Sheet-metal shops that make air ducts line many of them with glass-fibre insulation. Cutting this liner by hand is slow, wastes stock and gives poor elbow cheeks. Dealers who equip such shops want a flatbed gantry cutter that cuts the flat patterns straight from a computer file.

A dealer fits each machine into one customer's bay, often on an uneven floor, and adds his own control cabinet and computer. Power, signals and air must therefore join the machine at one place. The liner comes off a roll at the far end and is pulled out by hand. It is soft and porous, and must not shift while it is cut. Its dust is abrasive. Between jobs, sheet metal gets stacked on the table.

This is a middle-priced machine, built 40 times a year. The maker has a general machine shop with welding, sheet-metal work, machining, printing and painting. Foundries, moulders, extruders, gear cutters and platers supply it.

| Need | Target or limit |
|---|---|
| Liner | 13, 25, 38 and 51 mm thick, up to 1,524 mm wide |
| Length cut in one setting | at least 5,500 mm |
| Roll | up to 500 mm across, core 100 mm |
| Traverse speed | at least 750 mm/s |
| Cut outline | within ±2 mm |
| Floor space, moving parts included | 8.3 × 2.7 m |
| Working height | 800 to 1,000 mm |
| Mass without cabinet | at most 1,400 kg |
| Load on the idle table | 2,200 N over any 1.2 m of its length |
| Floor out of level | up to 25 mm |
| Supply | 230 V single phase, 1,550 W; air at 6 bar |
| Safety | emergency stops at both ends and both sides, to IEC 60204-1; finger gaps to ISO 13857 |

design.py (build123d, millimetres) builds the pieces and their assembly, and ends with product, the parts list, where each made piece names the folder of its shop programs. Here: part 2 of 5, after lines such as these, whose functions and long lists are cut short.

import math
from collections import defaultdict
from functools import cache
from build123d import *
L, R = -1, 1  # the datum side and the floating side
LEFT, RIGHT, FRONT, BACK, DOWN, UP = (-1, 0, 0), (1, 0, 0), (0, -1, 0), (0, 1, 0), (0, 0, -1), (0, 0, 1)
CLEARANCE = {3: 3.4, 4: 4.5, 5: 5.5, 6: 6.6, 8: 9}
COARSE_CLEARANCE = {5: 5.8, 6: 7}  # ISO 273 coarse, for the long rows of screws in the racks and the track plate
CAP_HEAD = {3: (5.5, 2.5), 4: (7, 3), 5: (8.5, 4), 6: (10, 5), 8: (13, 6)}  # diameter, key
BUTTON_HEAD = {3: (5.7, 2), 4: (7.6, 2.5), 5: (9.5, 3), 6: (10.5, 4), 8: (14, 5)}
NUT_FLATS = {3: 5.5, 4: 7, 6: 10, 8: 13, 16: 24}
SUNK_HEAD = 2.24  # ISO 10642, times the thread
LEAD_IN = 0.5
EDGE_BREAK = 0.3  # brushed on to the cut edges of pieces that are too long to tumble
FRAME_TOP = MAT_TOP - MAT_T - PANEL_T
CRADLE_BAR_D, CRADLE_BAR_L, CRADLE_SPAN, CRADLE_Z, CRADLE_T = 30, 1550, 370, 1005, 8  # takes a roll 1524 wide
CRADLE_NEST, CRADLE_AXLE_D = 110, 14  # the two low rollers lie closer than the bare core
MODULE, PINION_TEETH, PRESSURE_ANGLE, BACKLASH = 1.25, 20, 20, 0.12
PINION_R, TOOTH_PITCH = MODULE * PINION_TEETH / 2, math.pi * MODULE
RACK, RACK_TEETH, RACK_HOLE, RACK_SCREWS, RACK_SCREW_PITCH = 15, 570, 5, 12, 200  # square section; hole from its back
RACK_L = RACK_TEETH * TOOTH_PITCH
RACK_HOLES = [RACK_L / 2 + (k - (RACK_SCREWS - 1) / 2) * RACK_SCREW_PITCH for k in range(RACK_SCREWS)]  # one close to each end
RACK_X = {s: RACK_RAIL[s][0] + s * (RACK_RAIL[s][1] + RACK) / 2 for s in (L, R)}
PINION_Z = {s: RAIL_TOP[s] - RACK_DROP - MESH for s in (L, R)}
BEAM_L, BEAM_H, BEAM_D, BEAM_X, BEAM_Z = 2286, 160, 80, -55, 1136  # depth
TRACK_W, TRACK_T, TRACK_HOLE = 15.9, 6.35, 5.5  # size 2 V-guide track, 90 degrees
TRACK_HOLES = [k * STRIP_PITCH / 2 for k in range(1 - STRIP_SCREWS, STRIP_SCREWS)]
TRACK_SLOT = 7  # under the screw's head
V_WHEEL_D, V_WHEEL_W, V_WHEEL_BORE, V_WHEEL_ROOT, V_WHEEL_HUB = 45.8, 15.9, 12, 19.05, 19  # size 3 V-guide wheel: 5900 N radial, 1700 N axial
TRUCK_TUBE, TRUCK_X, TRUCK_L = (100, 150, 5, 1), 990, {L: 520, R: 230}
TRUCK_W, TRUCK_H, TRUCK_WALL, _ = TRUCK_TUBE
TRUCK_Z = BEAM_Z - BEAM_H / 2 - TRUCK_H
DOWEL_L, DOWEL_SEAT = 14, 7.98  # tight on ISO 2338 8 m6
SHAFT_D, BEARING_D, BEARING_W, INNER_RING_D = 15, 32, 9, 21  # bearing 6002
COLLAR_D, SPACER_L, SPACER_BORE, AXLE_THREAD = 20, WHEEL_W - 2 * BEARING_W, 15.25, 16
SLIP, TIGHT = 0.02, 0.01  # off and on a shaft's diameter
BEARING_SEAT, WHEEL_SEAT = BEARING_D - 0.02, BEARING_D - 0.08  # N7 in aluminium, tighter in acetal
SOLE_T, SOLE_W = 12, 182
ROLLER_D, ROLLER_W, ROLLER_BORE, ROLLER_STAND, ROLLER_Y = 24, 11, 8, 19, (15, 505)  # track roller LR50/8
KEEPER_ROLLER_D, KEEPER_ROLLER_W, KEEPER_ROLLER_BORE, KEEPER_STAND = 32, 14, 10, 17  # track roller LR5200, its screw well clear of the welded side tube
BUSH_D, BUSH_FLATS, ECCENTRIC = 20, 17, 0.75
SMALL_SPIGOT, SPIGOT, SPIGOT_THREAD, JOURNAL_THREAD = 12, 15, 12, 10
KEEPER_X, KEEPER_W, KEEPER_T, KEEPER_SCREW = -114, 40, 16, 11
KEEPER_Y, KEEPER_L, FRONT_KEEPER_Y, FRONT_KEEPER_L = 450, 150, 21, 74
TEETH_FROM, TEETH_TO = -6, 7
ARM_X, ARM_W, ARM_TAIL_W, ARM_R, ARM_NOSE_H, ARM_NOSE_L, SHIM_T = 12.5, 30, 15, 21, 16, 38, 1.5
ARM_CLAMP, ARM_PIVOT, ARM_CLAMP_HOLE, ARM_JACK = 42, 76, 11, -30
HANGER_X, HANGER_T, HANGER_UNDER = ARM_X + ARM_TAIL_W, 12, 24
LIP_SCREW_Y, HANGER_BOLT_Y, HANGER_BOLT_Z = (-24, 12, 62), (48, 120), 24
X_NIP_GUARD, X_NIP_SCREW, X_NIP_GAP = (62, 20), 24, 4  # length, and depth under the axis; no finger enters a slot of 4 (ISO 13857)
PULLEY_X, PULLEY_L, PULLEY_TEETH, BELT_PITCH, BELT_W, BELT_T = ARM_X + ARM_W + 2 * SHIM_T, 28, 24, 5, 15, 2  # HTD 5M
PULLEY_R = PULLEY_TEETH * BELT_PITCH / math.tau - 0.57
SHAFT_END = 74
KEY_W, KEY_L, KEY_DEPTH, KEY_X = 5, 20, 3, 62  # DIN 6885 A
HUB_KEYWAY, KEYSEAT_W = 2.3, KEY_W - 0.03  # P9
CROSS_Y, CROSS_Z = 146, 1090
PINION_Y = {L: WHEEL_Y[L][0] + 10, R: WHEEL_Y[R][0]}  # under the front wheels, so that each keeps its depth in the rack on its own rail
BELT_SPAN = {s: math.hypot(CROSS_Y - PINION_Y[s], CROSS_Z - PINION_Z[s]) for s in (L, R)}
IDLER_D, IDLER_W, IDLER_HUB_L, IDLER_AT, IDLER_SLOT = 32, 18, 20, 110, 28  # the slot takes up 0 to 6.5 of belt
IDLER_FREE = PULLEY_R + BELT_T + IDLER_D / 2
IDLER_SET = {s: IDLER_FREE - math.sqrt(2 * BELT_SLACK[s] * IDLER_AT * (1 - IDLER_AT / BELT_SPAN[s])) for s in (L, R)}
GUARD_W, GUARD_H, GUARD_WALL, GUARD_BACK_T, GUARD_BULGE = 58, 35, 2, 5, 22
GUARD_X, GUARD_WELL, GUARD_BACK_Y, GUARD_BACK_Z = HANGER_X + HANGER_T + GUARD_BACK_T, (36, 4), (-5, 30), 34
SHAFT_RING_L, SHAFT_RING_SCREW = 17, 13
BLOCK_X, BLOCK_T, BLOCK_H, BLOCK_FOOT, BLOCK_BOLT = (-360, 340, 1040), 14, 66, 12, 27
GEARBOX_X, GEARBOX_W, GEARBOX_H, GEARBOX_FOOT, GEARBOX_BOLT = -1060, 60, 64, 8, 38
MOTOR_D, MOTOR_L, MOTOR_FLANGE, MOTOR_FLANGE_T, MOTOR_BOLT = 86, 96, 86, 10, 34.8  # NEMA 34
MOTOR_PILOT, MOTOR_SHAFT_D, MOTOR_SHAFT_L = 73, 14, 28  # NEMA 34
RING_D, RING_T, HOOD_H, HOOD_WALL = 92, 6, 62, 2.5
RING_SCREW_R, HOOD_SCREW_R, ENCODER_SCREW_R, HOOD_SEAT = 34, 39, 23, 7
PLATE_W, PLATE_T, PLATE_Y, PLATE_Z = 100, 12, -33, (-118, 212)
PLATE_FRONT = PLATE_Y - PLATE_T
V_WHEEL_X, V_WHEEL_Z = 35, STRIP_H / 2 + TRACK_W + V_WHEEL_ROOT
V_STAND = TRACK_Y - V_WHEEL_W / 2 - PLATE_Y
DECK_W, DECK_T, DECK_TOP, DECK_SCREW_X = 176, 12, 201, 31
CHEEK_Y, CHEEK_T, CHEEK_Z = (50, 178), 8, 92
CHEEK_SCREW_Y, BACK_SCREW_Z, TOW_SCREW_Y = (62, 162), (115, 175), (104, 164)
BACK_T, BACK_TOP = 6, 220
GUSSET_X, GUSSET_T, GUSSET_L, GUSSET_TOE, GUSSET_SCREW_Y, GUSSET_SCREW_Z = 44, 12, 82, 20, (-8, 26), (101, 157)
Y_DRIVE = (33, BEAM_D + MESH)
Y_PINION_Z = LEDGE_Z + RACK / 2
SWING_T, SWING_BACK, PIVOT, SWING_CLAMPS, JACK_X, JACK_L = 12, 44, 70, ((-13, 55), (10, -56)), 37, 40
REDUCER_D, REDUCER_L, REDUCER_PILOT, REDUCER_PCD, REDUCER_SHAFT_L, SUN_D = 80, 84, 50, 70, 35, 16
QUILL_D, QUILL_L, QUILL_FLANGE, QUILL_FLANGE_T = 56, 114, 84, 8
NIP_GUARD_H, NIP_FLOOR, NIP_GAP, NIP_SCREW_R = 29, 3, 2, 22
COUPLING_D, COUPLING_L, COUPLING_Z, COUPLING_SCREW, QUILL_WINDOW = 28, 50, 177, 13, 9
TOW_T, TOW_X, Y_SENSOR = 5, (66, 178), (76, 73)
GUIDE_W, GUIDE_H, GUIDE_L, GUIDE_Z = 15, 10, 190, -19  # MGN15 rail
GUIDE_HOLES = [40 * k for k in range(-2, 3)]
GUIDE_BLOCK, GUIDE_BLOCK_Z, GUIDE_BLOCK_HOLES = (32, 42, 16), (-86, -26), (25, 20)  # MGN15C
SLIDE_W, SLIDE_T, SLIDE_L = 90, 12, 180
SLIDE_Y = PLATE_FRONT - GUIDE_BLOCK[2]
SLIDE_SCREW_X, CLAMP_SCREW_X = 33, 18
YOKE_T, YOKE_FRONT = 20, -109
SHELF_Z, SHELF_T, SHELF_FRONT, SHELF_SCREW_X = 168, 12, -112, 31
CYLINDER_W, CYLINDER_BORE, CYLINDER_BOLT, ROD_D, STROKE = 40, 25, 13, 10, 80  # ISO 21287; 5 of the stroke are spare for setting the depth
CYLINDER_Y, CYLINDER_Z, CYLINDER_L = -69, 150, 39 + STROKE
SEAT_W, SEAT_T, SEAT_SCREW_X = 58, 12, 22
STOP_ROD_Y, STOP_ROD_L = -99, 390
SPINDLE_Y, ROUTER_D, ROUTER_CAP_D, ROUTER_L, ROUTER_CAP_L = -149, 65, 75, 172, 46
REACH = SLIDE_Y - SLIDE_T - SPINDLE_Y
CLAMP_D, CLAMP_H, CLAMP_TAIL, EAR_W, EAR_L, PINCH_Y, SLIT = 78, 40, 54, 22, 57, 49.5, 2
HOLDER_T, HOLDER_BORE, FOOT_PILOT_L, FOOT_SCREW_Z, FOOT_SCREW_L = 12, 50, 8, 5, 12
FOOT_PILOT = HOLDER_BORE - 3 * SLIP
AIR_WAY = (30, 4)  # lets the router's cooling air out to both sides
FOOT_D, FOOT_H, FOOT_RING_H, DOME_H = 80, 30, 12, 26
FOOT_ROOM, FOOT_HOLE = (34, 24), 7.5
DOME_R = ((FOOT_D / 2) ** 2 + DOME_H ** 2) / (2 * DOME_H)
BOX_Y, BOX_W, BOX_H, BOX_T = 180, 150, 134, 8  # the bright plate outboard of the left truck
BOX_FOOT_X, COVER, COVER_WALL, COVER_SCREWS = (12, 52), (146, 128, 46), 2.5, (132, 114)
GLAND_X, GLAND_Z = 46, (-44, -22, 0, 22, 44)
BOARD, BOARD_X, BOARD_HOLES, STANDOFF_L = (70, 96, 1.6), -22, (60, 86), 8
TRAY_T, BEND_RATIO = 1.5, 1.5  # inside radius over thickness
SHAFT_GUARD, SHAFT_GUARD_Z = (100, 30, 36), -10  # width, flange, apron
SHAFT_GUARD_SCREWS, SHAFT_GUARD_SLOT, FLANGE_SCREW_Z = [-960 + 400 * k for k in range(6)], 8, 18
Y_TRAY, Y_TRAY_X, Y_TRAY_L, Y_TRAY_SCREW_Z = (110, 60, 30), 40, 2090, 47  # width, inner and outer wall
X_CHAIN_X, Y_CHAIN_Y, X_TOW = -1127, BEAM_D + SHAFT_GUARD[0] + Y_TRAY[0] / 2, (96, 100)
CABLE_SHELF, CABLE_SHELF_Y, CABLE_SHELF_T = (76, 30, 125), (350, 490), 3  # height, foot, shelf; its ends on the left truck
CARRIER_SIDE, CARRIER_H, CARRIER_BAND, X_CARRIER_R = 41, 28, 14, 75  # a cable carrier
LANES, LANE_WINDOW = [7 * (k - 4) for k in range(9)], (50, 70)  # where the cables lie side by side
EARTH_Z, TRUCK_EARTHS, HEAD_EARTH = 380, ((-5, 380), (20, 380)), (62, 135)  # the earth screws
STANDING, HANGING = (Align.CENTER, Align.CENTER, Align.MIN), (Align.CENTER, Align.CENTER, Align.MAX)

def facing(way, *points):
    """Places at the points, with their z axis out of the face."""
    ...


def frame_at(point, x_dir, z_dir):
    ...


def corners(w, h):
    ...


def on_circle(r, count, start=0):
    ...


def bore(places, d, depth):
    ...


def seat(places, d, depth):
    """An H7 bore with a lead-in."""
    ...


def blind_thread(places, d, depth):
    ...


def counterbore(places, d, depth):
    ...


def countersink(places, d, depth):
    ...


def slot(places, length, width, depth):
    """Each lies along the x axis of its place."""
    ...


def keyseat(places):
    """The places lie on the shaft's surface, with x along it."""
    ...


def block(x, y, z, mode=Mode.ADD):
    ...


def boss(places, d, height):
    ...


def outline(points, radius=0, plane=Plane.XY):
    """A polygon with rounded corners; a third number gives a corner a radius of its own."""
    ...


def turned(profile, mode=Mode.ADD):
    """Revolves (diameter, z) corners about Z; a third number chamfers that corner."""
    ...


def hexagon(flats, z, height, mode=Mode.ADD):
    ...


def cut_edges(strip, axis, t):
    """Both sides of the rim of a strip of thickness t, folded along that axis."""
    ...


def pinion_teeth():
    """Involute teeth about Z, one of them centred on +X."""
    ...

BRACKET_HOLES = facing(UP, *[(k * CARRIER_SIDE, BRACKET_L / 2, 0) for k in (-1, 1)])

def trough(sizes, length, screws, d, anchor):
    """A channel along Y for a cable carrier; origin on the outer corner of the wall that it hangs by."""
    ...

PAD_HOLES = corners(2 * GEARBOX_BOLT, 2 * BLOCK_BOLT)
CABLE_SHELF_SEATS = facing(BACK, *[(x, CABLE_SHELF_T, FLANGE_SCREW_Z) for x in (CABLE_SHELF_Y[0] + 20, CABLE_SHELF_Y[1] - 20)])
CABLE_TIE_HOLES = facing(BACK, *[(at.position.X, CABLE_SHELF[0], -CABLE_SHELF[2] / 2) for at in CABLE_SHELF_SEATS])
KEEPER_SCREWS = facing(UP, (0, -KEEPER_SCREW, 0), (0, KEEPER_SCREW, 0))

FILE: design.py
def bush(spigot, plate, stand, journal, width, offset=0):
    """Stands a roller off its plate. The spigot takes the load, and is locked by a screw from the plate's open side;
    an eccentric one is turned and held by its flats."""
    end, tail, shoulder = stand + width - 0.3, 0.5 - plate, journal + 4
    with BuildPart() as p:
        turned([(0, 0), (BUSH_D, 0), (BUSH_D, stand - 1), (shoulder, stand), (journal - SLIP, stand), (journal - SLIP, end, 0.3), (0, end)])
        with Locations((offset, 0, 0)):
            Cylinder((spigot - SLIP) / 2, -tail, align=HANGING)
        chamfer(p.edges().sort_by(Axis.Z)[0], LEAD_IN)
        blind_thread(facing(DOWN, (offset, 0, tail)), 6, SPIGOT_THREAD)
        blind_thread(facing(UP, (0, 0, end)), 5, JOURNAL_THREAD)
        if offset:
            for y in ((BUSH_FLATS / 2, BUSH_D), (-BUSH_D, -BUSH_FLATS / 2)):
                block((-BUSH_D, BUSH_D), y, (0, stand), Mode.SUBTRACT)
    return p.part


@cache
def make_roller_bush():
    return bush(SMALL_SPIGOT, SOLE_T, ROLLER_STAND, ROLLER_BORE, ROLLER_W)


@cache
def make_roller_eccentric():
    return bush(SMALL_SPIGOT, SOLE_T, ROLLER_STAND, ROLLER_BORE, ROLLER_W, ECCENTRIC)


@cache
def make_keeper_eccentric():
    return bush(SPIGOT, KEEPER_T, KEEPER_STAND, KEEPER_ROLLER_BORE, KEEPER_ROLLER_W, ECCENTRIC)


@cache
def make_v_wheel_bush():
    return bush(SPIGOT, PLATE_T, V_STAND, V_WHEEL_BORE, V_WHEEL_W)


@cache
def make_v_wheel_eccentric():
    return bush(SPIGOT, PLATE_T, V_STAND, V_WHEEL_BORE, V_WHEEL_W, ECCENTRIC)


KEEPER_ROLLER_Z = FRAME_TOP - KEEPER_ROLLER_D / 2 - (TRUCK_Z - SOLE_T)


def keeper(length):
    """Hangs from the sole; its roller runs under the rack rail, so that the bridge can't tip."""
    with BuildPart() as p:
        with BuildSketch(Plane.YZ):
            RectangleRounded(KEEPER_W, length, 1, align=(Align.CENTER, Align.MAX))
        extrude(amount=KEEPER_T / 2, both=True)
        blind_thread(KEEPER_SCREWS, 8, 16)
        seat(facing(RIGHT, (KEEPER_T / 2, ECCENTRIC, KEEPER_ROLLER_Z)), SPIGOT, KEEPER_T)
    return p.part


def make_front_keeper():
    return keeper(FRONT_KEEPER_L)


def make_keeper():
    """The rear one, whose foot tows the cables."""
    with BuildPart() as p:
        add(keeper(KEEPER_L))
        blind_thread(facing(DOWN, *[(0, k * KEEPER_SCREW, -KEEPER_L) for k in (-1, 1)]), 5, 12)
    return p.part


X_TOW_SCREWS = facing(DOWN, *[(KEEPER_X - TRUCK_X - X_CHAIN_X, k * KEEPER_SCREW, -TOW_T) for k in (-1, 1)])
X_TOW_END = frame_at((0, -X_TOW[1] / 2, -TOW_T), LEFT, DOWN)


def make_x_tow_plate():
    with BuildPart() as p:
        with BuildSketch():
            RectangleRounded(*X_TOW, 5)
        extrude(amount=-TOW_T)
        bore(X_TOW_SCREWS, CLEARANCE[5], TOW_T)
        bore([X_TOW_END * at for at in BRACKET_HOLES], 4, TOW_T)
    return p.part


HANGER_MID, HANGER_FACE = HANGER_X + HANGER_T / 2, HANGER_X + HANGER_T
ARM_BOLTS = {s: facing(RIGHT, *[(HANGER_FACE, s * y, 0) for y in (ARM_CLAMP, ARM_PIVOT)]) for s in (L, R)}
GUARD_BACK_SCREWS = {s: facing(RIGHT, *[(GUARD_X, s * y, GUARD_BACK_Z) for y in GUARD_BACK_Y]) for s in (L, R)}
HANGER_BOLTS = facing(RIGHT, *[(HANGER_FACE, y, TRUCK_Z + HANGER_BOLT_Z - PINION_Z[R]) for y in HANGER_BOLT_Y])
X_NIP_SCREWS = facing(LEFT, *[(TEETH_FROM, k * X_NIP_SCREW, 0) for k in (-1, 1)])


def belt_frame(side):
    """On a pinion's axis in the middle of its rack: x along the belt, z outward."""
    return frame_at((RACK_X[side], PINION_Y[side], PINION_Z[side]), (0, CROSS_Y - PINION_Y[side], CROSS_Z - PINION_Z[side]), (side, 0, 0))


def arm_frame(side):
    return frame_at(belt_frame(side).position, (side, 0, 0), UP)


def hanger_blank(side, crown):
    """The plate that a pinion arm is clamped to; crown: its upper corners, from the rear to the front."""
    shape = [(-ARM_NOSE_L, HANGER_UNDER, 2), (29, HANGER_UNDER), (29, -14), (ARM_PIVOT + 14, -14), *crown]
    extrude(outline([(side * y, *rest) for y, *rest in shape], 6, Plane.YZ.offset(HANGER_X)), HANGER_T, dir=RIGHT)
    for at, d in zip(ARM_BOLTS[side], (ARM_CLAMP_HOLE, CLEARANCE[8])):
        bore([at], d, HANGER_T)
    bore(GUARD_BACK_SCREWS[side], 5, GUARD_BACK_T + HANGER_T)


def make_lip():
    top = TRUCK_Z - SOLE_T - PINION_Z[L]
    with BuildPart() as p:
        hanger_blank(L, [(ARM_PIVOT + 14, top, 1), (-ARM_NOSE_L, top, 1)])
        blind_thread(facing(UP, *[(HANGER_MID, -y, top) for y in LIP_SCREW_Y]), 6, 13)
    return p.part


def make_hanger():
    """Rises behind the screw of the right axle."""
    top, front, rear = HANGER_BOLTS[0].position.Z + 15, HANGER_BOLT_Y[0] - 14, HANGER_BOLT_Y[1] + 14
    with BuildPart() as p:
        hanger_blank(R, [(rear, top - 30), (rear, top), (front, top), (front, 62), (-ARM_NOSE_L, 42)])
        countersink(HANGER_BOLTS, 8, HANGER_T)
    return p.part


@cache
def make_pinion_arm():
    """Carries a pinion in two bearings. The belt draws it up until the jack screw in its nose meets the hanger, which sets
    the backlash; two bolts then clamp it, so that no belt pull reaches the teeth."""
    nose, tail = ARM_NOSE_H / 2, 14
    with BuildPart() as p:
        with BuildSketch(Plane.YZ.offset(ARM_X)) as sketch:
            add(outline([(-ARM_PIVOT - tail, -tail, 6), (0, -tail), (0, -nose), (ARM_NOSE_L, -nose, 2), (ARM_NOSE_L, nose, 2), (0, nose),
                         (0, tail), (-ARM_PIVOT - tail, tail, 6)]))
            Circle(ARM_R)
            fillet(sketch.vertices().filter_by(lambda v: abs(math.hypot(v.X, v.Y) - ARM_R) < 0.01 and abs(v.Y) > 1), 5.5)
        extrude(amount=ARM_W)
        block((HANGER_X, ARM_X + ARM_W), (-2 * ARM_PIVOT, -26), (-ARM_R, ARM_R), Mode.SUBTRACT)
        seat(facing(LEFT, (ARM_X, 0, 0)) + facing(RIGHT, (ARM_X + ARM_W, 0, 0)), BEARING_SEAT, BEARING_W)
        bore(facing(LEFT, (ARM_X, 0, 0)), BEARING_D - 4, ARM_W)
        bore(facing(LEFT, (ARM_X, -ARM_CLAMP, 0), (ARM_X, -ARM_PIVOT, 0)), 8, ARM_TAIL_W)
        bore(facing(UP, (HANGER_MID, -ARM_JACK, nose)), 6, ARM_NOSE_H)
        blind_thread([Pos(ARM_X - TEETH_FROM, 0, 0) * at for at in X_NIP_SCREWS], 4, 12.5)
    return p.part


@cache
def make_x_nip_guard():
    """Wraps an X pinion and sweeps the rack just clear of its teeth, before and behind the mesh."""
    (length, depth), top = X_NIP_GUARD, PINION_R - MODULE - X_NIP_GAP
    shape = [(-length / 2, top, 1), (-length / 2, -depth), (length / 2, -depth), (length / 2, top, 1)]
    with BuildPart() as p:
        extrude(outline(shape, 10, Plane.YZ.offset(TEETH_FROM)), ARM_X - TEETH_FROM, dir=RIGHT)
        bore(facing(LEFT, (TEETH_FROM, 0, 0)), 2 * (PINION_R + MODULE + NIP_GAP), ARM_X - TEETH_FROM)
        counterbore(X_NIP_SCREWS, 4, ARM_X - TEETH_FROM)
    return p.part


X_PINION_KEYSEAT = frame_at((SHAFT_D / 2, 0, KEY_X), UP, RIGHT)
Y_PINION_KEYSEAT = frame_at((MOTOR_SHAFT_D / 2, 0, COUPLING_Z - COUPLING_SCREW - Y_PINION_Z), UP, RIGHT)
Y_BEARING_Z = DECK_TOP - QUILL_L - Y_PINION_Z


def pinion(shoulder, seat_end, tail_d, end, key):
    """Teeth cut on the shaft; a collar, a k5 seat for the bearings, and a keyed tail."""
    with BuildPart() as p:
        turned([(0, TEETH_FROM), (COLLAR_D, TEETH_FROM), (COLLAR_D, shoulder, 0.3), (SHAFT_D + TIGHT, shoulder), (SHAFT_D + TIGHT, seat_end),
                (tail_d - SLIP, seat_end + 1), (tail_d - SLIP, end, LEAD_IN), (0, end)])
        pinion_teeth()
        keyseat([key])
    return p.part


@cache
def make_x_pinion():
    return pinion(ARM_X, ARM_X + ARM_W, SHAFT_D, SHAFT_END, X_PINION_KEYSEAT)


def make_y_pinion():
    return pinion(Y_BEARING_Z, Y_BEARING_Z + BEARING_W, MOTOR_SHAFT_D, COUPLING_Z - 1 - Y_PINION_Z, Y_PINION_KEYSEAT)


GUARD_WELLS = {s: [(x, -s * GUARD_WELL[1]) for x in (GUARD_WELL[0], BELT_SPAN[s] - GUARD_WELL[0])] for s in (L, R)}


def guard_outline(side, inset=0):
    """Round both pulleys, with a bulge for the idler."""
    w, bulge, span = GUARD_W / 2 - inset, GUARD_BULGE - inset, BELT_SPAN[side]
    (x0, x1), top = (IDLER_AT - bulge, IDLER_AT + bulge), IDLER_FREE + bulge
    shape = [(0, -w, 0), (span, -w, 0), (span, w, 0), (x1, w, 10 + inset), (x1, top), (x0, top), (x0, w, 10 + inset), (0, w, 0)]
    with BuildSketch() as sketch:
        add(outline([(x, side * y, *rest) for x, y, *rest in shape[::side]], IDLER_D / 2 - inset))
        with Locations((0, 0), (span, 0)):
            Circle(w)
    return sketch.sketch


def belt_guard(side):
    """A cup over a belt, its pulleys and its idler. Rim at z = 0."""
    with BuildPart() as p:
        extrude(guard_outline(side), GUARD_H, dir=UP)
        fillet(p.edges().group_by(Axis.Z)[-1], GUARD_WALL)
        extrude(guard_outline(side, GUARD_WALL), GUARD_H - GUARD_WALL, dir=UP, mode=Mode.SUBTRACT)
        screw_wells(GUARD_WELLS[side], 3, GUARD_H)
    return p.part


def make_left_belt_guard():
    return belt_guard(L)


def make_right_belt_guard():
    return belt_guard(R)


def guard_back(side):
    """Stands on the hanger: closes the guard behind the belt, and carries the idler in a slot square to the belt."""
    from_arm = (belt_frame(side) * Pos(0, 0, GUARD_X)).inverse() * arm_frame(side)
    with BuildPart() as p:
        with BuildSketch():
            add(guard_outline(side))
            with Locations((ARM_R + 3, 0)):
                Rectangle(GUARD_W, 2 * GUARD_W, align=(Align.MAX, Align.CENTER), mode=Mode.SUBTRACT)
            with Locations((BELT_SPAN[side], 0)):
                Circle(SHAFT_D / 2 + 3, mode=Mode.SUBTRACT)
            with Locations((IDLER_AT, side * (IDLER_FREE - IDLER_SLOT / 2))):
                SlotCenterToCenter(IDLER_SLOT, CLEARANCE[8], rotation=90, mode=Mode.SUBTRACT)
        extrude(amount=GUARD_BACK_T, dir=DOWN)
        countersink([from_arm * at for at in GUARD_BACK_SCREWS[side]], 5, GUARD_BACK_T)
        bore(facing(UP, *[(x, y, 0) for x, y in GUARD_WELLS[side]]), 3, GUARD_BACK_T)
    return p.part


def make_left_guard_back():
    return guard_back(L)


def make_right_guard_back():
    return guard_back(R)


RING_SCREWS = facing(UP, *[(x, y, RING_T) for x, y in on_circle(RING_SCREW_R, 2, 45)])
HOOD_HOLES, ENCODER_HOLES = on_circle(HOOD_SCREW_R, 2, 135), on_circle(ENCODER_SCREW_R, 2, 90)


@cache
def make_encoder_ring():
    """The bright plate between a motor and its hood."""
    with BuildPart() as p:
        Cylinder(RING_D / 2, RING_T, align=STANDING)
        bore(facing(UP, (0, 0, RING_T)), 20.5, RING_T)
        bore(RING_SCREWS, CLEARANCE[4], RING_T)
        bore(facing(UP, *[(x, y, RING_T) for x, y in HOOD_HOLES + ENCODER_HOLES]), 3, RING_T)
    return p.part


def screw_wells(points, d, height):
    """Columns in a printed cover, open from the top down to the screw's seat."""
    boss(facing(UP, *[(x, y, 0) for x, y in points]), CAP_HEAD[d][0] + 6, height - 1)
    bore(facing(UP, *[(x, y, height) for x, y in points]), CAP_HEAD[d][0] + 1.5, height - HOOD_SEAT)
    bore(facing(UP, *[(x, y, height) for x, y in points]), CLEARANCE[d], height)


@cache
def make_encoder_hood():
    with BuildPart() as p:
        Cylinder(RING_D / 2, HOOD_H, align=STANDING)
        fillet(p.edges().sort_by(Axis.Z)[-1], 2.5)
        Cylinder(RING_D / 2 - HOOD_WALL, HOOD_H - HOOD_WALL, align=STANDING, mode=Mode.SUBTRACT)
        screw_wells(HOOD_HOLES, 3, HOOD_H)
        with BuildSketch(Plane.YZ):  # way out for the lead
            SlotOverall(24, 7, rotation=90)
        extrude(amount=RING_D, mode=Mode.SUBTRACT)
    return p.part


BOARD_POSTS = [(BOARD_X + x, y) for x, y in corners(*BOARD_HOLES)]


def make_board_plate():
    """Stands on the sole, glands to the front and the board behind; origin in the middle of its back."""
    with BuildPart() as p:
        with BuildSketch():
            RectangleRounded(BOX_W, BOX_H, 3)
        extrude(amount=-BOX_T)
        bore(facing(UP, *[(GLAND_X, y, 0) for y in GLAND_Z]), 12, BOX_T)  # M12 x 1.5
        bore(facing(UP, *[(x, y, 0) for x, y in corners(*COVER_SCREWS) + BOARD_POSTS]), 3, BOX_T)
        blind_thread(facing(BACK, *[(x, BOX_H / 2, -BOX_T / 2) for x in BOX_FOOT_X]), 4, 10)
    return p.part


def make_board_cover():
    w, h, depth = COVER
    with BuildPart() as p:
        with BuildSketch():
            RectangleRounded(w, h, 7)
        extrude(amount=depth)
        chamfer(p.edges().group_by(Axis.Z)[-1], 1)
        with BuildSketch():
            RectangleRounded(w - 2 * COVER_WALL, h - 2 * COVER_WALL, 7 - COVER_WALL)
        extrude(amount=depth - COVER_WALL, mode=Mode.SUBTRACT)
        screw_wells(corners(*COVER_SCREWS), 3, depth)
    return p.part


def make_interface_board():
    with BuildPart() as p:
        Box(*BOARD, align=STANDING)
        bore(facing(DOWN, *[(x, y, 0) for x, y in corners(*BOARD_HOLES)]), 3.2, BOARD[2])
    return p.part


SHAFT_GUARD_AT = Pos(0, BEAM_D, BEAM_Z + SHAFT_GUARD_Z)
SHAFT_GUARD_SEATS = [frame_at((x, TRAY_T, FLANGE_SCREW_Z), RIGHT, BACK) for x in SHAFT_GUARD_SCREWS]
Y_TRAY_AT = frame_at((Y_TRAY_X, BEAM_D + SHAFT_GUARD[0], TRUCK_Z + TRUCK_H), FRONT, UP)
Y_TRAY_SCREWS = facing(LEFT, *[(-TRAY_T, k * 450, Y_TRAY_SCREW_Z) for k in range(-2, 3)])
Y_ANCHOR = frame_at((-Y_TRAY[0] / 2, TOW_X[1] - Y_TRAY_X, TRAY_T), LEFT, UP)


def z_strip(sizes, t, ends):
    """Sheet along X, folded up at one edge and down at the other."""
    (w, flange, apron), r = sizes, BEND_RATIO * t
    shape = [(0, flange), (0, 0, r + t), (w - t, 0, r), (w - t, -apron), (w, -apron), (w, t, r + t), (t, t, r), (t, flange)]
    with BuildPart() as p:
        extrude(outline(shape, 0, Plane.YZ.offset(ends[0])), ends[1] - ends[0], dir=RIGHT)
    return p.part


def make_shaft_guard():
    """Covers the cross shaft, and holds the carrier tray by its apron. Its slots take up the pitch error of the beam's threads."""
    with BuildPart() as p:
        add(z_strip(SHAFT_GUARD, TRAY_T, [Y_TRAY_X + s * Y_TRAY_L / 2 for s in (L, R)]))
        chamfer(cut_edges(p.part, Axis.X, TRAY_T), EDGE_BREAK)
        slot(SHAFT_GUARD_SEATS, SHAFT_GUARD_SLOT, CLEARANCE[5], TRAY_T)
        bore([SHAFT_GUARD_AT.inverse() * Y_TRAY_AT * at for at in Y_TRAY_SCREWS], CLEARANCE[4], 2 * TRAY_T)
    return p.part


def make_carrier_tray():
    """Lies across both trucks behind the cross shaft; the Y carrier rolls in it."""
    return trough(Y_TRAY, Y_TRAY_L, Y_TRAY_SCREWS, 4, Y_ANCHOR)


def make_cable_shelf():
    """Stands on the left truck; the cables are tied to it between the two carriers."""
    with BuildPart() as p:
        add(z_strip(CABLE_SHELF, CABLE_SHELF_T, CABLE_SHELF_Y))
        bore(CABLE_SHELF_SEATS + CABLE_TIE_HOLES, CLEARANCE[5], CABLE_SHELF_T)
    return p.part


# ======================================================================== carriage

V_WHEELS = corners(2 * V_WHEEL_X, 2 * V_WHEEL_Z)
DECK_SCREWS = facing(FRONT, *[(k * DECK_SCREW_X, PLATE_FRONT, DECK_TOP - DECK_T / 2) for k in (-1, 1)])
SHELF_SCREWS = facing(BACK, *[(k * SHELF_SCREW_X, PLATE_Y, SHELF_Z + SHELF_T / 2) for k in (-1, 1)])
SEAT_SCREWS = facing(BACK, *[(k * SEAT_SCREW_X, PLATE_Y, CYLINDER_Z - SEAT_T / 2) for k in (-1, 1)])
GUSSET_FRONT_SCREWS = facing(FRONT, *[(k * GUSSET_X, PLATE_FRONT, z) for k in (-1, 1) for z in GUSSET_SCREW_Z])
GUSSET_TOP_SCREWS = facing(UP, *[(k * GUSSET_X, y, 0) for k in (-1, 1) for y in GUSSET_SCREW_Y])
SWING_BOLTS = [(-PIVOT, 0), *SWING_CLAMPS]
CHEEK_X = (DECK_W + CHEEK_T) / 2


def make_carriage_plate():
    w, (z0, z1) = PLATE_W / 2, PLATE_Z
    with BuildPart() as p:
        extrude(outline([(12 - w, z0), (w - 12, z0), (w, z0 + 40), (w, z1), (-w, z1), (-w, z0 + 40)], 4, Plane.XZ.offset(-PLATE_Y)),
                PLATE_T, dir=FRONT)
        seat(facing(BACK, *[(x + ECCENTRIC * (z < 0), PLATE_Y, z) for x, z in V_WHEELS]), SPIGOT, PLATE_T)
        bore(GUSSET_FRONT_SCREWS, CLEARANCE[5], PLATE_T)
        bore(facing(FRONT, *[(0, PLATE_FRONT, GUIDE_Z + z) for z in GUIDE_HOLES]), 3, PLATE_T)
        bore(DECK_SCREWS + SHELF_SCREWS + SEAT_SCREWS, CLEARANCE[6], PLATE_T)
    return p.part


def make_motor_deck():
    """Reaches back over the beam; top at z = 0."""
    neck, w, (y0, y1), (x, y) = PLATE_W / 2, DECK_W / 2, CHEEK_Y, Y_DRIVE
    with BuildPart() as p:
        extrude(outline([(-neck, PLATE_Y), (neck, PLATE_Y), (neck, y0, 10), (w, y0), (w, y1), (-w, y1), (-w, y0), (-neck, y0, 10)], 1),
                DECK_T, dir=DOWN)
        bore(facing(UP, (x, y, 0)), QUILL_FLANGE + 6, DECK_T)
        bore(facing(UP, *[(x + u, y + v, 0) for u, v in SWING_BOLTS]), 8, DECK_T)
        bore(GUSSET_TOP_SCREWS, CLEARANCE[5], DECK_T)
        blind_thread(facing(FRONT, *[(k * DECK_SCREW_X, PLATE_Y, -DECK_T / 2) for k in (-1, 1)]), 6, 15)
        for s in (L, R):
            blind_thread(facing((s, 0, 0), *[(s * w, v, -DECK_T / 2) for v in CHEEK_SCREW_Y]), 5, 14)
    return p.part


@cache
def make_gusset():
    """Two of them box the carriage plate and the deck together, against the force that parts the Y pinion from its rack."""
    top, rear = DECK_TOP - DECK_T, PLATE_Y + GUSSET_L
    shape = [(PLATE_Y, CHEEK_Z), (PLATE_Y + GUSSET_TOE, CHEEK_Z, 5), (rear, top - GUSSET_TOE, 5), (rear, top), (PLATE_Y, top)]
    with BuildPart() as p:
        extrude(outline(shape, 1, Plane.YZ), GUSSET_T / 2, both=True)
        blind_thread(facing(FRONT, *[(0, PLATE_Y, z) for z in GUSSET_SCREW_Z]) + facing(UP, *[(0, y, top) for y in GUSSET_SCREW_Y]), 5, 14.5)
    return p.part


@cache
def make_cheek():
    """Hangs beside the deck and meets the buffer at the end of the travel."""
    y0, y1 = CHEEK_Y
    with BuildPart() as p:
        extrude(outline([(y0, CHEEK_Z), (y1, CHEEK_Z), (y1, DECK_TOP), (y0, DECK_TOP, 10)], 1, Plane.YZ), CHEEK_T / 2, both=True)
        bore(facing(RIGHT, *[(CHEEK_T / 2, y, DECK_TOP - DECK_T / 2) for y in CHEEK_SCREW_Y]), CLEARANCE[5], CHEEK_T)
        blind_thread(facing(BACK, *[(0, y1, z) for z in BACK_SCREW_Z]) + facing(DOWN, *[(0, y, CHEEK_Z) for y in TOW_SCREW_Y]), 4, 12)
    return p.part


BACK_SCREWS = facing(BACK, *[(s * CHEEK_X, BACK_T, z) for s in (L, R) for z in BACK_SCREW_Z])
VALVE_AT, VALVE_BOLT = (20, BACK_T, 165), 16


def make_back_plate():
    """Ties the cheeks, takes the jack screw of the Y drive and carries the valve."""
    w = DECK_W / 2 + CHEEK_T + 3
    with BuildPart() as p:
        extrude(outline([(-w, CHEEK_Z), (w, CHEEK_Z), (w, BACK_TOP), (45, BACK_TOP), (30, DECK_TOP), (-w, DECK_TOP)], 4, Plane.XZ), BACK_T, dir=BACK)
        bore(BACK_SCREWS, CLEARANCE[4], BACK_T)
        bore(facing(BACK, (Y_DRIVE[0] + JACK_X, BACK_T, DECK_TOP + SWING_T / 2)), 6, BACK_T)
        bore(facing(BACK, (HEAD_EARTH[0], BACK_T, HEAD_EARTH[1])), 5, BACK_T)
        bore(facing(BACK, *[Vector(VALVE_AT) + (k * VALVE_BOLT, 0, 0) for k in (-1, 1)]), 4, BACK_T)
    return p.part


Y_TOW_SCREWS = facing(DOWN, *[(CHEEK_X, y, -TOW_T) for y in TOW_SCREW_Y])
Y_TOW_END = frame_at((TOW_X[1], Y_CHAIN_Y, -TOW_T), FRONT, DOWN)


def make_y_tow_plate():
    """Under the right cheek: holds the limit sensor and tows the cables."""
    (x0, x1), (y0, y1) = TOW_X, (Y_CHAIN_Y + k * (CARRIER_SIDE + CARRIER_BAND / 2) for k in (-1, 1))
    with BuildPart() as p:
        extrude(outline([(x0, 62), (CHEEK_X + 3, 62), (CHEEK_X + 3, 90), (x1, y0), (x1, y1), (CHEEK_X, y1), (x0, y0)], 4), TOW_T, dir=DOWN)
        with BuildSketch():
            with Locations((130, Y_CHAIN_Y)):
                RectangleRounded(*LANE_WINDOW, 4)
        extrude(amount=-TOW_T, mode=Mode.SUBTRACT)
        bore(Y_TOW_SCREWS, CLEARANCE[4], TOW_T)
        bore([Y_TOW_END * at for at in BRACKET_HOLES], 4, TOW_T)
        bore(facing(UP, (*Y_SENSOR, 0)), 8, TOW_T)  # M8 x 1
    return p.part


REDUCER_HOLES = on_circle(REDUCER_PCD / 2, 4)


def make_swing_plate():
    """Carries the Y drive. A jack screw swings it into the rack about its left bolt, then all three bolts clamp it. Origin on the pinion's axis."""
    (rx, ry), (fx, fy) = SWING_CLAMPS
    shape = [(-PIVOT - 14, -14), (fx - 14, fy - 13), (fx + 14, fy - 13), (50, -40), (50, SWING_BACK, 3), (rx + 26, SWING_BACK),
             (rx + 12, ry + 13), (rx - 14, ry + 13), (-PIVOT - 14, 14)]
    with BuildPart() as p:
        extrude(outline(shape, 8), SWING_T, dir=UP)
        seat(facing(UP, (0, 0, SWING_T)), REDUCER_PILOT, SWING_T)
        bore(facing(UP, (-PIVOT, 0, SWING_T)), CLEARANCE[8], SWING_T)
        bore(facing(UP, *[(x, y, SWING_T) for x, y in SWING_CLAMPS]), 13, SWING_T)
        bore(facing(UP, *[(x, y, SWING_T) for x, y in REDUCER_HOLES]), CLEARANCE[5], SWING_T)
    return p.part


QUILL_SCREWS = facing(DOWN, *[(x, y, -QUILL_FLANGE_T) for x, y in REDUCER_HOLES])
NIP_GUARD_SCREWS = facing(DOWN, *[(k * NIP_SCREW_R, 0, -NIP_GUARD_H) for k in (-1, 1)])


def make_quill():
    """Shrouds the coupling and holds a bearing against a shoulder just above the Y pinion; a key reaches the coupling through its window."""
    pilot, room, seat_end, shoulder = REDUCER_PILOT - 2 * SLIP, BEARING_D + 2, BEARING_W - QUILL_L, BEARING_D - 4
    with BuildPart() as p:
        turned([(BEARING_SEAT, -QUILL_L, LEAD_IN), (QUILL_D, -QUILL_L, 2), (QUILL_D, -QUILL_FLANGE_T), (QUILL_FLANGE, -QUILL_FLANGE_T, LEAD_IN),
                (QUILL_FLANGE, 0, LEAD_IN), (pilot, 0), (pilot, 5, LEAD_IN), (room, 5, LEAD_IN), (room, -COUPLING_L - 5),
                (shoulder, -COUPLING_L - 8), (shoulder, seat_end), (BEARING_SEAT, seat_end)])
        bore(facing(FRONT, (0, -QUILL_D / 2, COUPLING_Z - COUPLING_SCREW - DECK_TOP)), QUILL_WINDOW, QUILL_D / 2)
        bore(QUILL_SCREWS, CLEARANCE[5], QUILL_FLANGE_T)
        blind_thread([Pos(0, 0, NIP_GUARD_H - QUILL_L) * at for at in NIP_GUARD_SCREWS], 3, 8)
    return p.part


def make_nip_guard():
    """Wraps the Y pinion and ends just short of the rack, so that no finger is drawn into the mesh; its lip lies under the bearing."""
    room, lip, floor = 2 * (PINION_R + MODULE + NIP_GAP), BEARING_D - 3, NIP_FLOOR - NIP_GUARD_H
    with BuildPart() as p:
        turned([(lip, 0), (QUILL_D, 0), (QUILL_D, -NIP_GUARD_H), (0, -NIP_GUARD_H), (0, floor), (room, floor), (room, -5), (lip, -3)])
        block((-QUILL_D, QUILL_D), (-QUILL_D, MODULE + NIP_GAP - PINION_R), (-NIP_GUARD_H, 0), Mode.SUBTRACT)
        bore(NIP_GUARD_SCREWS, CLEARANCE[3], NIP_GUARD_H)
    return p.part


def hub_keyway(d, z):
    block((0, d / 2 + HUB_KEYWAY), (-KEY_W / 2, KEY_W / 2), z, Mode.SUBTRACT)


def make_coupling():
    h = COUPLING_L / 2
    with BuildPart() as p:
        turned([(MOTOR_SHAFT_D, -h, LEAD_IN), (COUPLING_D, -h, LEAD_IN), (COUPLING_D, h, LEAD_IN), (MOTOR_SHAFT_D, h, LEAD_IN)])
        hub_keyway(MOTOR_SHAFT_D, (-h, h))
        bore(facing(RIGHT, *[(COUPLING_D / 2, 0, k * COUPLING_SCREW) for k in (-1, 1)]), 4, COUPLING_D / 2)
    return p.part


CYLINDER_HOLES = corners(2 * CYLINDER_BOLT, 2 * CYLINDER_BOLT)
CYLINDER_SCREWS = facing(DOWN, *[(x, CYLINDER_Y + y, 0) for x, y in CYLINDER_HOLES])


def make_cylinder_seat():
    w, front = SEAT_W / 2, CYLINDER_Y - CYLINDER_W / 2
    with BuildPart() as p:
        extrude(outline([(-w, front, 6), (w, front, 6), (w, PLATE_FRONT), (-w, PLATE_FRONT)], 1), SEAT_T, dir=UP)
        bore(facing(DOWN, (0, CYLINDER_Y, 0)), ROD_D + 2, SEAT_T)
        bore(CYLINDER_SCREWS, CLEARANCE[5] + 1, SEAT_T)  # play to line the rod up with the slide
        blind_thread(facing(BACK, *[(k * SEAT_SCREW_X, PLATE_FRONT, SEAT_T / 2) for k in (-1, 1)]), 6, 15)
    return p.part


def make_shelf():
    """Reaches round the cylinder; the nuts of the stop rod land on it."""
    w, gap = PLATE_W / 2, CYLINDER_W / 2 + 1
    half = [(w, SHELF_FRONT, 3), (w, PLATE_FRONT), (gap, PLATE_FRONT), (gap, CYLINDER_Y - gap, 6)]
    with BuildPart() as p:
        extrude(outline(half + [(-x, *rest) for x, *rest in reversed(half)], 1), SHELF_T, dir=UP)
        bore(facing(DOWN, (0, STOP_ROD_Y, 0)), CLEARANCE[8], SHELF_T)
        blind_thread(facing(BACK, *[(k * SHELF_SCREW_X, PLATE_FRONT, SHELF_T / 2) for k in (-1, 1)]), 6, 15)
    return p.part


# ======================================================================== tool slide

SLIDE_MID = SLIDE_Y - SLIDE_T / 2
GUIDE_BLOCK_SEATS = facing(FRONT, *[(x, -SLIDE_T / 2, z + dz) for z in GUIDE_BLOCK_Z for x, dz in corners(*GUIDE_BLOCK_HOLES)])
CLAMP_SEATS = facing(BACK, *[(k * CLAMP_SCREW_X, SLIDE_T / 2, CLAMP_H / 2 - SLIDE_L) for k in (-1, 1)])


def make_slide_plate():
    """Origin in the middle of its top edge."""
    with BuildPart() as p:
        with BuildSketch(Plane.XZ):
            RectangleRounded(SLIDE_W, SLIDE_L, 0.5, align=(Align.CENTER, Align.MAX))
        extrude(amount=SLIDE_T / 2, both=True)
        counterbore(GUIDE_BLOCK_SEATS, 3, SLIDE_T)
        counterbore(CLAMP_SEATS, 6, SLIDE_T)
        for way, z in ((UP, 0), (DOWN, -SLIDE_L)):
            blind_thread(facing(way, *[(k * SLIDE_SCREW_X, 0, z) for k in (-1, 1)]), 6, 14)
    return p.part


YOKE_SEATS = facing(UP, *[(k * SLIDE_SCREW_X, SLIDE_MID, YOKE_T) for k in (-1, 1)])


def make_yoke():
    """Caps the slide and takes the piston rod and the stop rod."""
    w, rear = SLIDE_W / 2, SLIDE_Y + 3
    with BuildPart() as p:
        extrude(outline([(-w, YOKE_FRONT), (w, YOKE_FRONT), (w, rear), (-w, rear)], 3), YOKE_T, dir=UP)
        counterbore(YOKE_SEATS, 6, YOKE_T)
        bore(facing(UP, (0, CYLINDER_Y, YOKE_T), (0, STOP_ROD_Y, YOKE_T)), 8, YOKE_T)
        bore(facing(FRONT, (0, YOKE_FRONT, YOKE_T / 2)), 5, STOP_ROD_Y - YOKE_FRONT)
    return p.part


PINCH_SCREW = facing(RIGHT, (EAR_W / 2, -PINCH_Y, CLAMP_H / 2))


def clamp_blank():
    with BuildPart() as p:
        with BuildSketch() as sketch:
            add(outline([(-EAR_W / 2, -EAR_L, 3), (EAR_W / 2, -EAR_L, 3), (EAR_W / 2, 0), (CLAMP_TAIL / 2, 0), (CLAMP_TAIL / 2, REACH, 1),
                         (-CLAMP_TAIL / 2, REACH, 1), (-CLAMP_TAIL / 2, 0), (-EAR_W / 2, 0)]))
            Circle(CLAMP_D / 2)
            fillet(sketch.vertices().filter_by(lambda v: abs(math.hypot(v.X, v.Y) - CLAMP_D / 2) < 0.01 and abs(v.Y) > 1), 11)
        extrude(amount=CLAMP_H)
        seat(facing(UP, (0, 0, CLAMP_H)), ROUTER_D, CLAMP_H)
    return p.part

def make_router_clamp():
    """A slit ring on the spindle's axis."""
    with BuildPart() as p:
        add(clamp_blank())
        block((-SLIT / 2, SLIT / 2), (-EAR_L, 0), (0, CLAMP_H), Mode.SUBTRACT)
        bore(PINCH_SCREW, 5, EAR_W)
        bore(PINCH_SCREW, CLEARANCE[5], EAR_W / 2)
        blind_thread(facing(BACK, *[(k * CLAMP_SCREW_X, REACH, CLAMP_H / 2) for k in (-1, 1)]), 6, 13)
    return p.part


FOOT_SCREW = facing(FRONT, (0, -FOOT_D / 2, FOOT_SCREW_Z))
HOLDER_SEATS = facing(DOWN, *[(k * SLIDE_SCREW_X, REACH + SLIDE_T / 2, -HOLDER_T) for k in (-1, 1)])


def holder_blank():
    r, w, rear = FOOT_D / 2, SLIDE_W / 2, REACH + SLIDE_T + 3
    with BuildPart() as p:
        with BuildSketch():
            add(outline([(-r, 0), (r, 0), (r, REACH - 20, 20), (w, REACH - 5, 8), (w, rear, 3), (-w, rear, 3), (-w, REACH - 5, 8),
                         (-r, REACH - 20, 20)]))
            Circle(r)
        extrude(amount=-HOLDER_T)
        seat(facing(DOWN, (0, 0, -HOLDER_T)), HOLDER_BORE, HOLDER_T)
    return p.part


def make_foot_holder():
    """Takes the foot by one set screw, and reaches back under the slide; with the foot off, the collet nut lies open. Top at z = 0."""
    r = FOOT_D / 2
    with BuildPart() as p:
        add(holder_blank())
        counterbore(HOLDER_SEATS, 6, HOLDER_T)
        block((-r, r), (-AIR_WAY[0] / 2, AIR_WAY[0] / 2), (-AIR_WAY[1], 0), Mode.SUBTRACT)
        bore([Pos(0, 0, -HOLDER_T) * at for at in FOOT_SCREW], 5, r)
    return p.part


def foot_pilot():
    turned([(0, 0), (FOOT_PILOT, 0), (FOOT_PILOT, FOOT_PILOT_L, LEAD_IN), (0, FOOT_PILOT_L)])


def make_foot_ring():
    """Sets the foot's height. With it the foot runs 13 above the turf and the cutter stands out 21, for liner to 25;
    without it they are 25 and 33, for liner of 38 and 51."""
    with BuildPart() as p:
        turned([(0, -FOOT_RING_H), (FOOT_D, -FOOT_RING_H, LEAD_IN), (FOOT_D, 0, LEAD_IN), (0, 0)])
        foot_pilot()
        seat(facing(DOWN, (0, 0, -FOOT_RING_H)), HOLDER_BORE, FOOT_PILOT_L + 0.5)
        Hole(FOOT_ROOM[0] / 2)
        bore([Pos(0, 0, -FOOT_RING_H) * at for at in FOOT_SCREW], 5, FOOT_D / 2)
    return p.part


def make_foot():
    """A hollow, polished part of a sphere; it squeezes the liner firm round the cutter."""
    r, (room, depth) = FOOT_D / 2, FOOT_ROOM
    with BuildPart() as p:
        with BuildSketch(Plane.XZ):
            with BuildLine():
                RadiusArc((0, -FOOT_H), (r, DOME_H - FOOT_H), -DOME_R)
                Polyline((r, DOME_H - FOOT_H), (r, -LEAD_IN), (r - LEAD_IN, 0), (0, 0), (0, -FOOT_H))
            make_face()
        revolve(axis=Axis.Z)
        foot_pilot()
        bore(facing(UP, (0, 0, FOOT_PILOT_L)), room, depth + FOOT_PILOT_L)
        bore(facing(UP, (0, 0, 0)), FOOT_HOLE, FOOT_H)
    return p.part


# ======================================================================== bought parts

@cache
def ring(inside, outside, height):
    with BuildPart() as p:
        turned([(inside, 0), (outside, 0), (outside, height), (inside, height)])
    return p.part


@cache
def cap_screw(d, length):
    head, key = CAP_HEAD[d]
    with BuildPart() as p:
        turned([(0, -length), (d, -length), (d, 0), (head, 0), (head, d, d / 10), (0, d)])
        hexagon(key, d, -0.55 * d, Mode.SUBTRACT)
    return p.part


@cache
def button_screw(d, length):
    (head, key), h = BUTTON_HEAD[d], 0.55 * d
    with BuildPart() as p:
        turned([(0, -length), (d, -length), (d, 0), (head, 0), (0.9 * head, 0.4 * h), (0.45 * head, h), (0, h)])
        hexagon(key, h, -0.6 * h, Mode.SUBTRACT)
    return p.part


@cache
def sunk_screw(d, length):
    with BuildPart() as p:
        turned([(0, -length), (d, -length), (d, (1 - SUNK_HEAD) * d / 2), (SUNK_HEAD * d, 0), (0, 0)])
        hexagon(BUTTON_HEAD[d][1], 0, -0.4 * d, Mode.SUBTRACT)
    return p.part


@cache
def set_screw(d, length):
    with BuildPart() as p:
        turned([(0, -length), (d, -length, LEAD_IN), (d, 0), (0, 0)])
        hexagon(d / 2, 0, -2, Mode.SUBTRACT)
    return p.part


@cache
def hexagon_screw(d, length):
    with BuildPart() as p:
        Cylinder(d / 2, length, align=HANGING)
        hexagon(NUT_FLATS[d], 0, 2 * d / 3)
    return p.part


@cache
def nut(d, height):
    with BuildPart() as p:
        hexagon(NUT_FLATS[d], 0, height)
        Hole(d / 2)
    return p.part


def make_dome_nut():
    with BuildPart() as p:
        Cylinder(6.15, 16, align=STANDING)
        fillet(p.edges().sort_by(Axis.Z)[-1], 6)
        hexagon(NUT_FLATS[8], 0, 6.4)
        bore(facing(DOWN, (0, 0, 0)), 8, 9.6)
    return p.part


def make_stop_rod():
    with BuildPart() as p:
        Cylinder(4, STOP_ROD_L, align=HANGING)
    return p.part


@cache
def make_dowel():
    with BuildPart() as p:
        turned([(0, 0), (8, 0, 0.6), (8, DOWEL_L, 0.6), (0, DOWEL_L)])
    return p.part


@cache
def make_key():
    with BuildPart() as p:
        with BuildSketch(Plane.XY.offset(-KEY_DEPTH)):
            SlotOverall(KEY_L, KEY_W)
        extrude(amount=KEY_W)
    return p.part


@cache
def make_levelling_foot():
    with BuildPart() as p:
        turned([(0, 0), (100, 0), (100, 8), (30, 20), (16, 20), (16, 125), (0, 125)])
        hexagon(NUT_FLATS[16], 20, 10)
    return p.part


@cache
def buffer(d, length, thread, stud):
    with BuildPart() as p:
        turned([(0, -stud), (thread, -stud), (thread, 0), (d, 0), (d, length, 2), (0, length)])
    return p.part


@cache
def make_cradle_bar():
    """The tube of a conveyor roller, with a ball bearing in each end."""
    end, hub, inside = CRADLE_BAR_L / 2 - 5, CRADLE_AXLE_D + 0.1, CRADLE_BAR_D - 3
    with BuildPart() as p:
        turned([(hub, -end), (CRADLE_BAR_D, -end, 1), (CRADLE_BAR_D, end, 1), (hub, end), (hub, end - 12), (inside, end - 12),
                (inside, 12 - end), (hub, 12 - end)])
    return p.part


@cache
def make_cradle_axle():
    end, d = CRADLE_BAR_L / 2, CRADLE_AXLE_D
    half = [(d, end - 4.9), (d + 4, end - 4.9), (d + 4, end - 3), (d, end - 3), (d, end), (0, end)]
    with BuildPart() as p:
        turned([(x, -z) for x, z in reversed(half)] + half)
        blind_thread(facing(UP, (0, 0, end)) + facing(DOWN, (0, 0, -end)), 8, 20)
    return p.part


def rack_holes(lengths):
    return [k * RACK_L + x for k in range(lengths) for x in RACK_HOLES]


@cache
def rack(lengths):
    """Along X, back on y = 0, teeth to +Y; each length ends in the middle of a gap, so that they butt."""
    slope, root = math.tan(math.radians(PRESSURE_ANGLE)), RACK - 2.25 * MODULE
    crest, foot = TOOTH_PITCH / 4 - MODULE * slope, TOOTH_PITCH / 4 + 1.25 * MODULE * slope
    tooth = [(foot, root), (crest, RACK), (-crest, RACK), (-foot, root)]
    teeth = [((k + 0.5) * TOOTH_PITCH + x, y) for k in reversed(range(lengths * RACK_TEETH)) for x, y in tooth]
    side = Face(Wire.make_polygon([(x, y, -RACK / 2) for x, y in [(0, 0), (lengths * RACK_L, 0), (lengths * RACK_L, root), *teeth, (0, root)]]))
    with BuildPart() as p:
        extrude(side, RACK, dir=UP)
        bore(facing(UP, *[(x, RACK_HOLE, RACK / 2) for x in rack_holes(lengths)]), COARSE_CLEARANCE[5], RACK)
    return p.part


TRACK_SCREWS = [Pos(x, TRACK_HOLE, TRACK_T / 2) for x in TRACK_HOLES]


@cache
def make_v_track():
    """The middle hole locates it. The others are ordered as slots in its soft base, which take up the pitch error of the row."""
    t, tip = TRACK_T / 2, 0.4
    shape = [(0, -t), (TRACK_W - t, -t), (TRACK_W - tip, -tip), (TRACK_W - tip, tip), (TRACK_W - t, t), (0, t)]
    with BuildPart() as p:
        extrude(outline(shape, 0, Plane.YZ), BEAM_L / 2, both=True)
        bore(TRACK_SCREWS, CLEARANCE[4], TRACK_T)
        slot([at for at in TRACK_SCREWS if at.position.X], TRACK_SLOT, CLEARANCE[4], TRACK_T)
    return p.part


@cache
def make_v_wheel():
    mid, half = V_WHEEL_W / 2, V_WHEEL_D / 2 - V_WHEEL_ROOT
    with BuildPart() as p:
        turned([(V_WHEEL_HUB + 0.1, 0), (V_WHEEL_D, 0, 2), (V_WHEEL_D, mid - half), (2 * V_WHEEL_ROOT, mid), (V_WHEEL_D, mid + half),
                (V_WHEEL_D, V_WHEEL_W, 2), (V_WHEEL_HUB + 0.1, V_WHEEL_W)])
    return p.part


@cache
def make_shaft_ring():
    with BuildPart() as p:
        add(ring(SHAFT_D, INNER_RING_D, SHAFT_RING_L))
        bore(facing(RIGHT, (INNER_RING_D / 2, 0, SHAFT_RING_SCREW)), 4, INNER_RING_D / 2)
    return p.part


PULLEY_SCREW_Z, PULLEY_HUB, CLAMP_HUB = PULLEY_L - 5, 30, 40
CLAMP_HUB_SCREW = facing(BACK, (12.5, 7, PULLEY_SCREW_Z))


def pulley_blank(hub):
    rim = BELT_W + 2
    turned([(SHAFT_D, 0), (43, 0), (43, 1), (2 * PULLEY_R, 1), (2 * PULLEY_R, rim), (43, rim), (43, rim + 1),
            (hub, rim + 1), (hub, PULLEY_L), (SHAFT_D, PULLEY_L)])
    bore(facing(UP, *[(x, y, rim) for x, y in on_circle(PULLEY_R - 0.6, PULLEY_TEETH)]), 3.1, rim - 1)


@cache
def make_pulley():
    with BuildPart() as p:
        pulley_blank(PULLEY_HUB)
        hub_keyway(SHAFT_D, (0, PULLEY_L))
        bore(facing(RIGHT, (PULLEY_HUB / 2, 0, PULLEY_SCREW_Z)), 4, PULLEY_HUB / 2)
    return p.part


def make_clamp_pulley():
    """Has no key: its slit hub is drawn shut once the bridge stands square."""
    with BuildPart() as p:
        pulley_blank(CLAMP_HUB)
        block((0, CLAMP_HUB), (-SLIT / 2, SLIT / 2), (BELT_W + 3, PULLEY_L), Mode.SUBTRACT)
        block((8, CLAMP_HUB), (CLAMP_HUB_SCREW[0].position.Y, CLAMP_HUB), (BELT_W + 3, PULLEY_L), Mode.SUBTRACT)
        block((0, CLAMP_HUB), (-CLAMP_HUB, CLAMP_HUB), (BELT_W + 3, BELT_W + 3.5), Mode.SUBTRACT)
        bore(CLAMP_HUB_SCREW, 5, CLAMP_HUB)
        bore(CLAMP_HUB_SCREW, CLEARANCE[5], CLAMP_HUB_SCREW[0].position.Y)
    return p.part


def belt_loop(side, r):
    """The line that lies at radius r on both pulleys, and is pressed in by the idler."""
    span, idler = BELT_SPAN[side], Vector(IDLER_AT, side * IDLER_SET[side])
    low, high, back = Vector(0, 0), Vector(span, 0), Vector(0, -side * r)
    leans = [math.asin(IDLER_FREE / math.hypot(run, IDLER_SET[side])) - math.atan2(IDLER_SET[side], run) for run in (IDLER_AT, span - IDLER_AT)]
    a, b = (Vector(way * math.sin(lean), side * math.cos(lean)) for way, lean in zip((1, -1), leans))
    with BuildSketch() as sketch:
        with BuildLine():
            Line(low + back, high + back)
            ThreePointArc(high + back, (span + r, 0), high + b * r)
            Line(high + b * r, idler - b * (IDLER_FREE - r))
            ThreePointArc([idler - way * (IDLER_FREE - r) for way in (b, Vector(0, side), a)])
            Line(idler - a * (IDLER_FREE - r), low + a * r)
            ThreePointArc(low + a * r, (-r, 0), low + back)
        make_face()
    return sketch.sketch


def belt(side):
    with BuildPart() as p:
        extrude(belt_loop(side, PULLEY_R + BELT_T), BELT_W, dir=UP)
        extrude(belt_loop(side, PULLEY_R), BELT_W, dir=UP, mode=Mode.SUBTRACT)
    return p.part


MOTOR_HOLES = corners(2 * MOTOR_BOLT, 2 * MOTOR_BOLT)
MOTOR_SOCKET = (MOTOR_D / 2 + 9, 0, 34)


def motor_flange(top, hole):
    with BuildSketch(Plane.XY.offset(top)) as sketch:
        RectangleRounded(MOTOR_FLANGE, MOTOR_FLANGE, 7)
        with Locations(*MOTOR_HOLES):
            Circle(hole / 2, mode=Mode.SUBTRACT)
    extrude(sketch.sketch, -MOTOR_FLANGE_T)


def rotor_profile(play):
    shaft, core, stub = MOTOR_SHAFT_D + play, 46 + 10 * play, 8 + play
    return [(0, -MOTOR_SHAFT_L), (shaft, -MOTOR_SHAFT_L), (shaft, 20 - play), (core, 20 - play), (core, MOTOR_L - 18 + play),
            (stub, MOTOR_L - 18 + play), (stub, MOTOR_L + 24), (0, MOTOR_L + 24)]


@cache
def make_servo_stator():
    with BuildPart() as p:
        motor_flange(MOTOR_FLANGE_T, CLEARANCE[5])
        turned([(0, -3), (MOTOR_PILOT - SLIP, -3), (MOTOR_PILOT - SLIP, 0), (MOTOR_D, 0), (MOTOR_D, MOTOR_L), (20, MOTOR_L),
                (20, MOTOR_L + 3), (0, MOTOR_L + 3)])
        boss(facing(UP, MOTOR_SOCKET), 16, 30)
        bore(facing(DOWN, *[Vector(MOTOR_SOCKET) + pin for pin in on_circle(2.5, 4)]), 1.6, 6)
        block((MOTOR_D / 2 - 3, MOTOR_SOCKET[0]), (-6, 6), (48, 62))
        turned(rotor_profile(0.06), Mode.SUBTRACT)
        bore([Pos(0, 0, MOTOR_L - RING_T) * at for at in RING_SCREWS], 4, 9)
    return p.part


@cache
def make_servo_rotor():
    with BuildPart() as p:
        turned(rotor_profile(0))
    return p.part


ENCODER_SOCKET = (24, 0, 8)


@cache
def make_encoder():
    with BuildPart() as p:
        with BuildSketch():
            SlotOverall(2 * ENCODER_SCREW_R + 9, 12, rotation=90)
        extrude(amount=2.5)
        Cylinder(19, 22, align=STANDING)
        block((15, ENCODER_SOCKET[0]), (-7, 7), (3, 13))
        turned([(0, 0), (12.1, 0), (12.1, 8.9), (31, 8.9), (31, 10.1), (12.1, 10.1), (12.1, 20), (0, 20)], Mode.SUBTRACT)
        bore(facing(DOWN, *[(x, y, 0) for x, y in ENCODER_HOLES]), CLEARANCE[3], 2.5)
    return p.part


@cache
def make_code_wheel():
    with BuildPart() as p:
        turned([(8, 3), (12, 3), (12, 9), (30, 9), (30, 10), (12, 10), (12, 17), (8, 17)])
    return p.part


def motor_adapter(top, depth):
    """The face of a gearbox that takes the motor."""
    motor_flange(top, 5)
    bore(facing(UP, (0, 0, top)), MOTOR_PILOT, 3.5)
    bore(facing(UP, (0, 0, top)), 22.06, depth)


GEARBOX_TOP, GEARBOX_BASE = GEARBOX_H / 2 + MOTOR_FLANGE_T + 2, -GEARBOX_H / 2 - GEARBOX_FOOT
CROWN_WHEEL = (54, 11.2, 19)  # diameter, and its faces from the motor's axis
GEARBOX_SCREWS = facing(BACK, *[(x, -GEARBOX_H / 2, z) for x, z in PAD_HOLES])


def make_angle_gearbox():
    """Hollow shaft along X, foot toward the beam, motor on top."""
    w, h, foot = GEARBOX_W / 2, GEARBOX_H / 2, GEARBOX_BOLT + 7
    with BuildPart() as p:
        block((-w, w), (-h, h), (-h, h + 2))
        block((-foot, foot), (GEARBOX_BASE, -h), (-BLOCK_H / 2, BLOCK_H / 2))
        motor_adapter(GEARBOX_TOP, GEARBOX_TOP)
        bore(facing(RIGHT, (w, 0, 0)), 27.06, GEARBOX_W)
        bore(facing(RIGHT, (CROWN_WHEEL[2] + 0.05, 0, 0)), CROWN_WHEEL[0] + 2, CROWN_WHEEL[2] - CROWN_WHEEL[1] + 0.1)
        bore(GEARBOX_SCREWS, CLEARANCE[6], GEARBOX_FOOT)
    return p.part


def make_hollow_shaft():
    d, near, far = CROWN_WHEEL[0], GEARBOX_W / 2 + CROWN_WHEEL[1], GEARBOX_W / 2 + CROWN_WHEEL[2]
    with BuildPart() as p:
        turned([(SHAFT_D, 0), (27, 0), (27, near), (d, near), (d, far), (27, far), (27, GEARBOX_W), (SHAFT_D, GEARBOX_W)])
        hub_keyway(SHAFT_D, (0, GEARBOX_W))
    return p.part
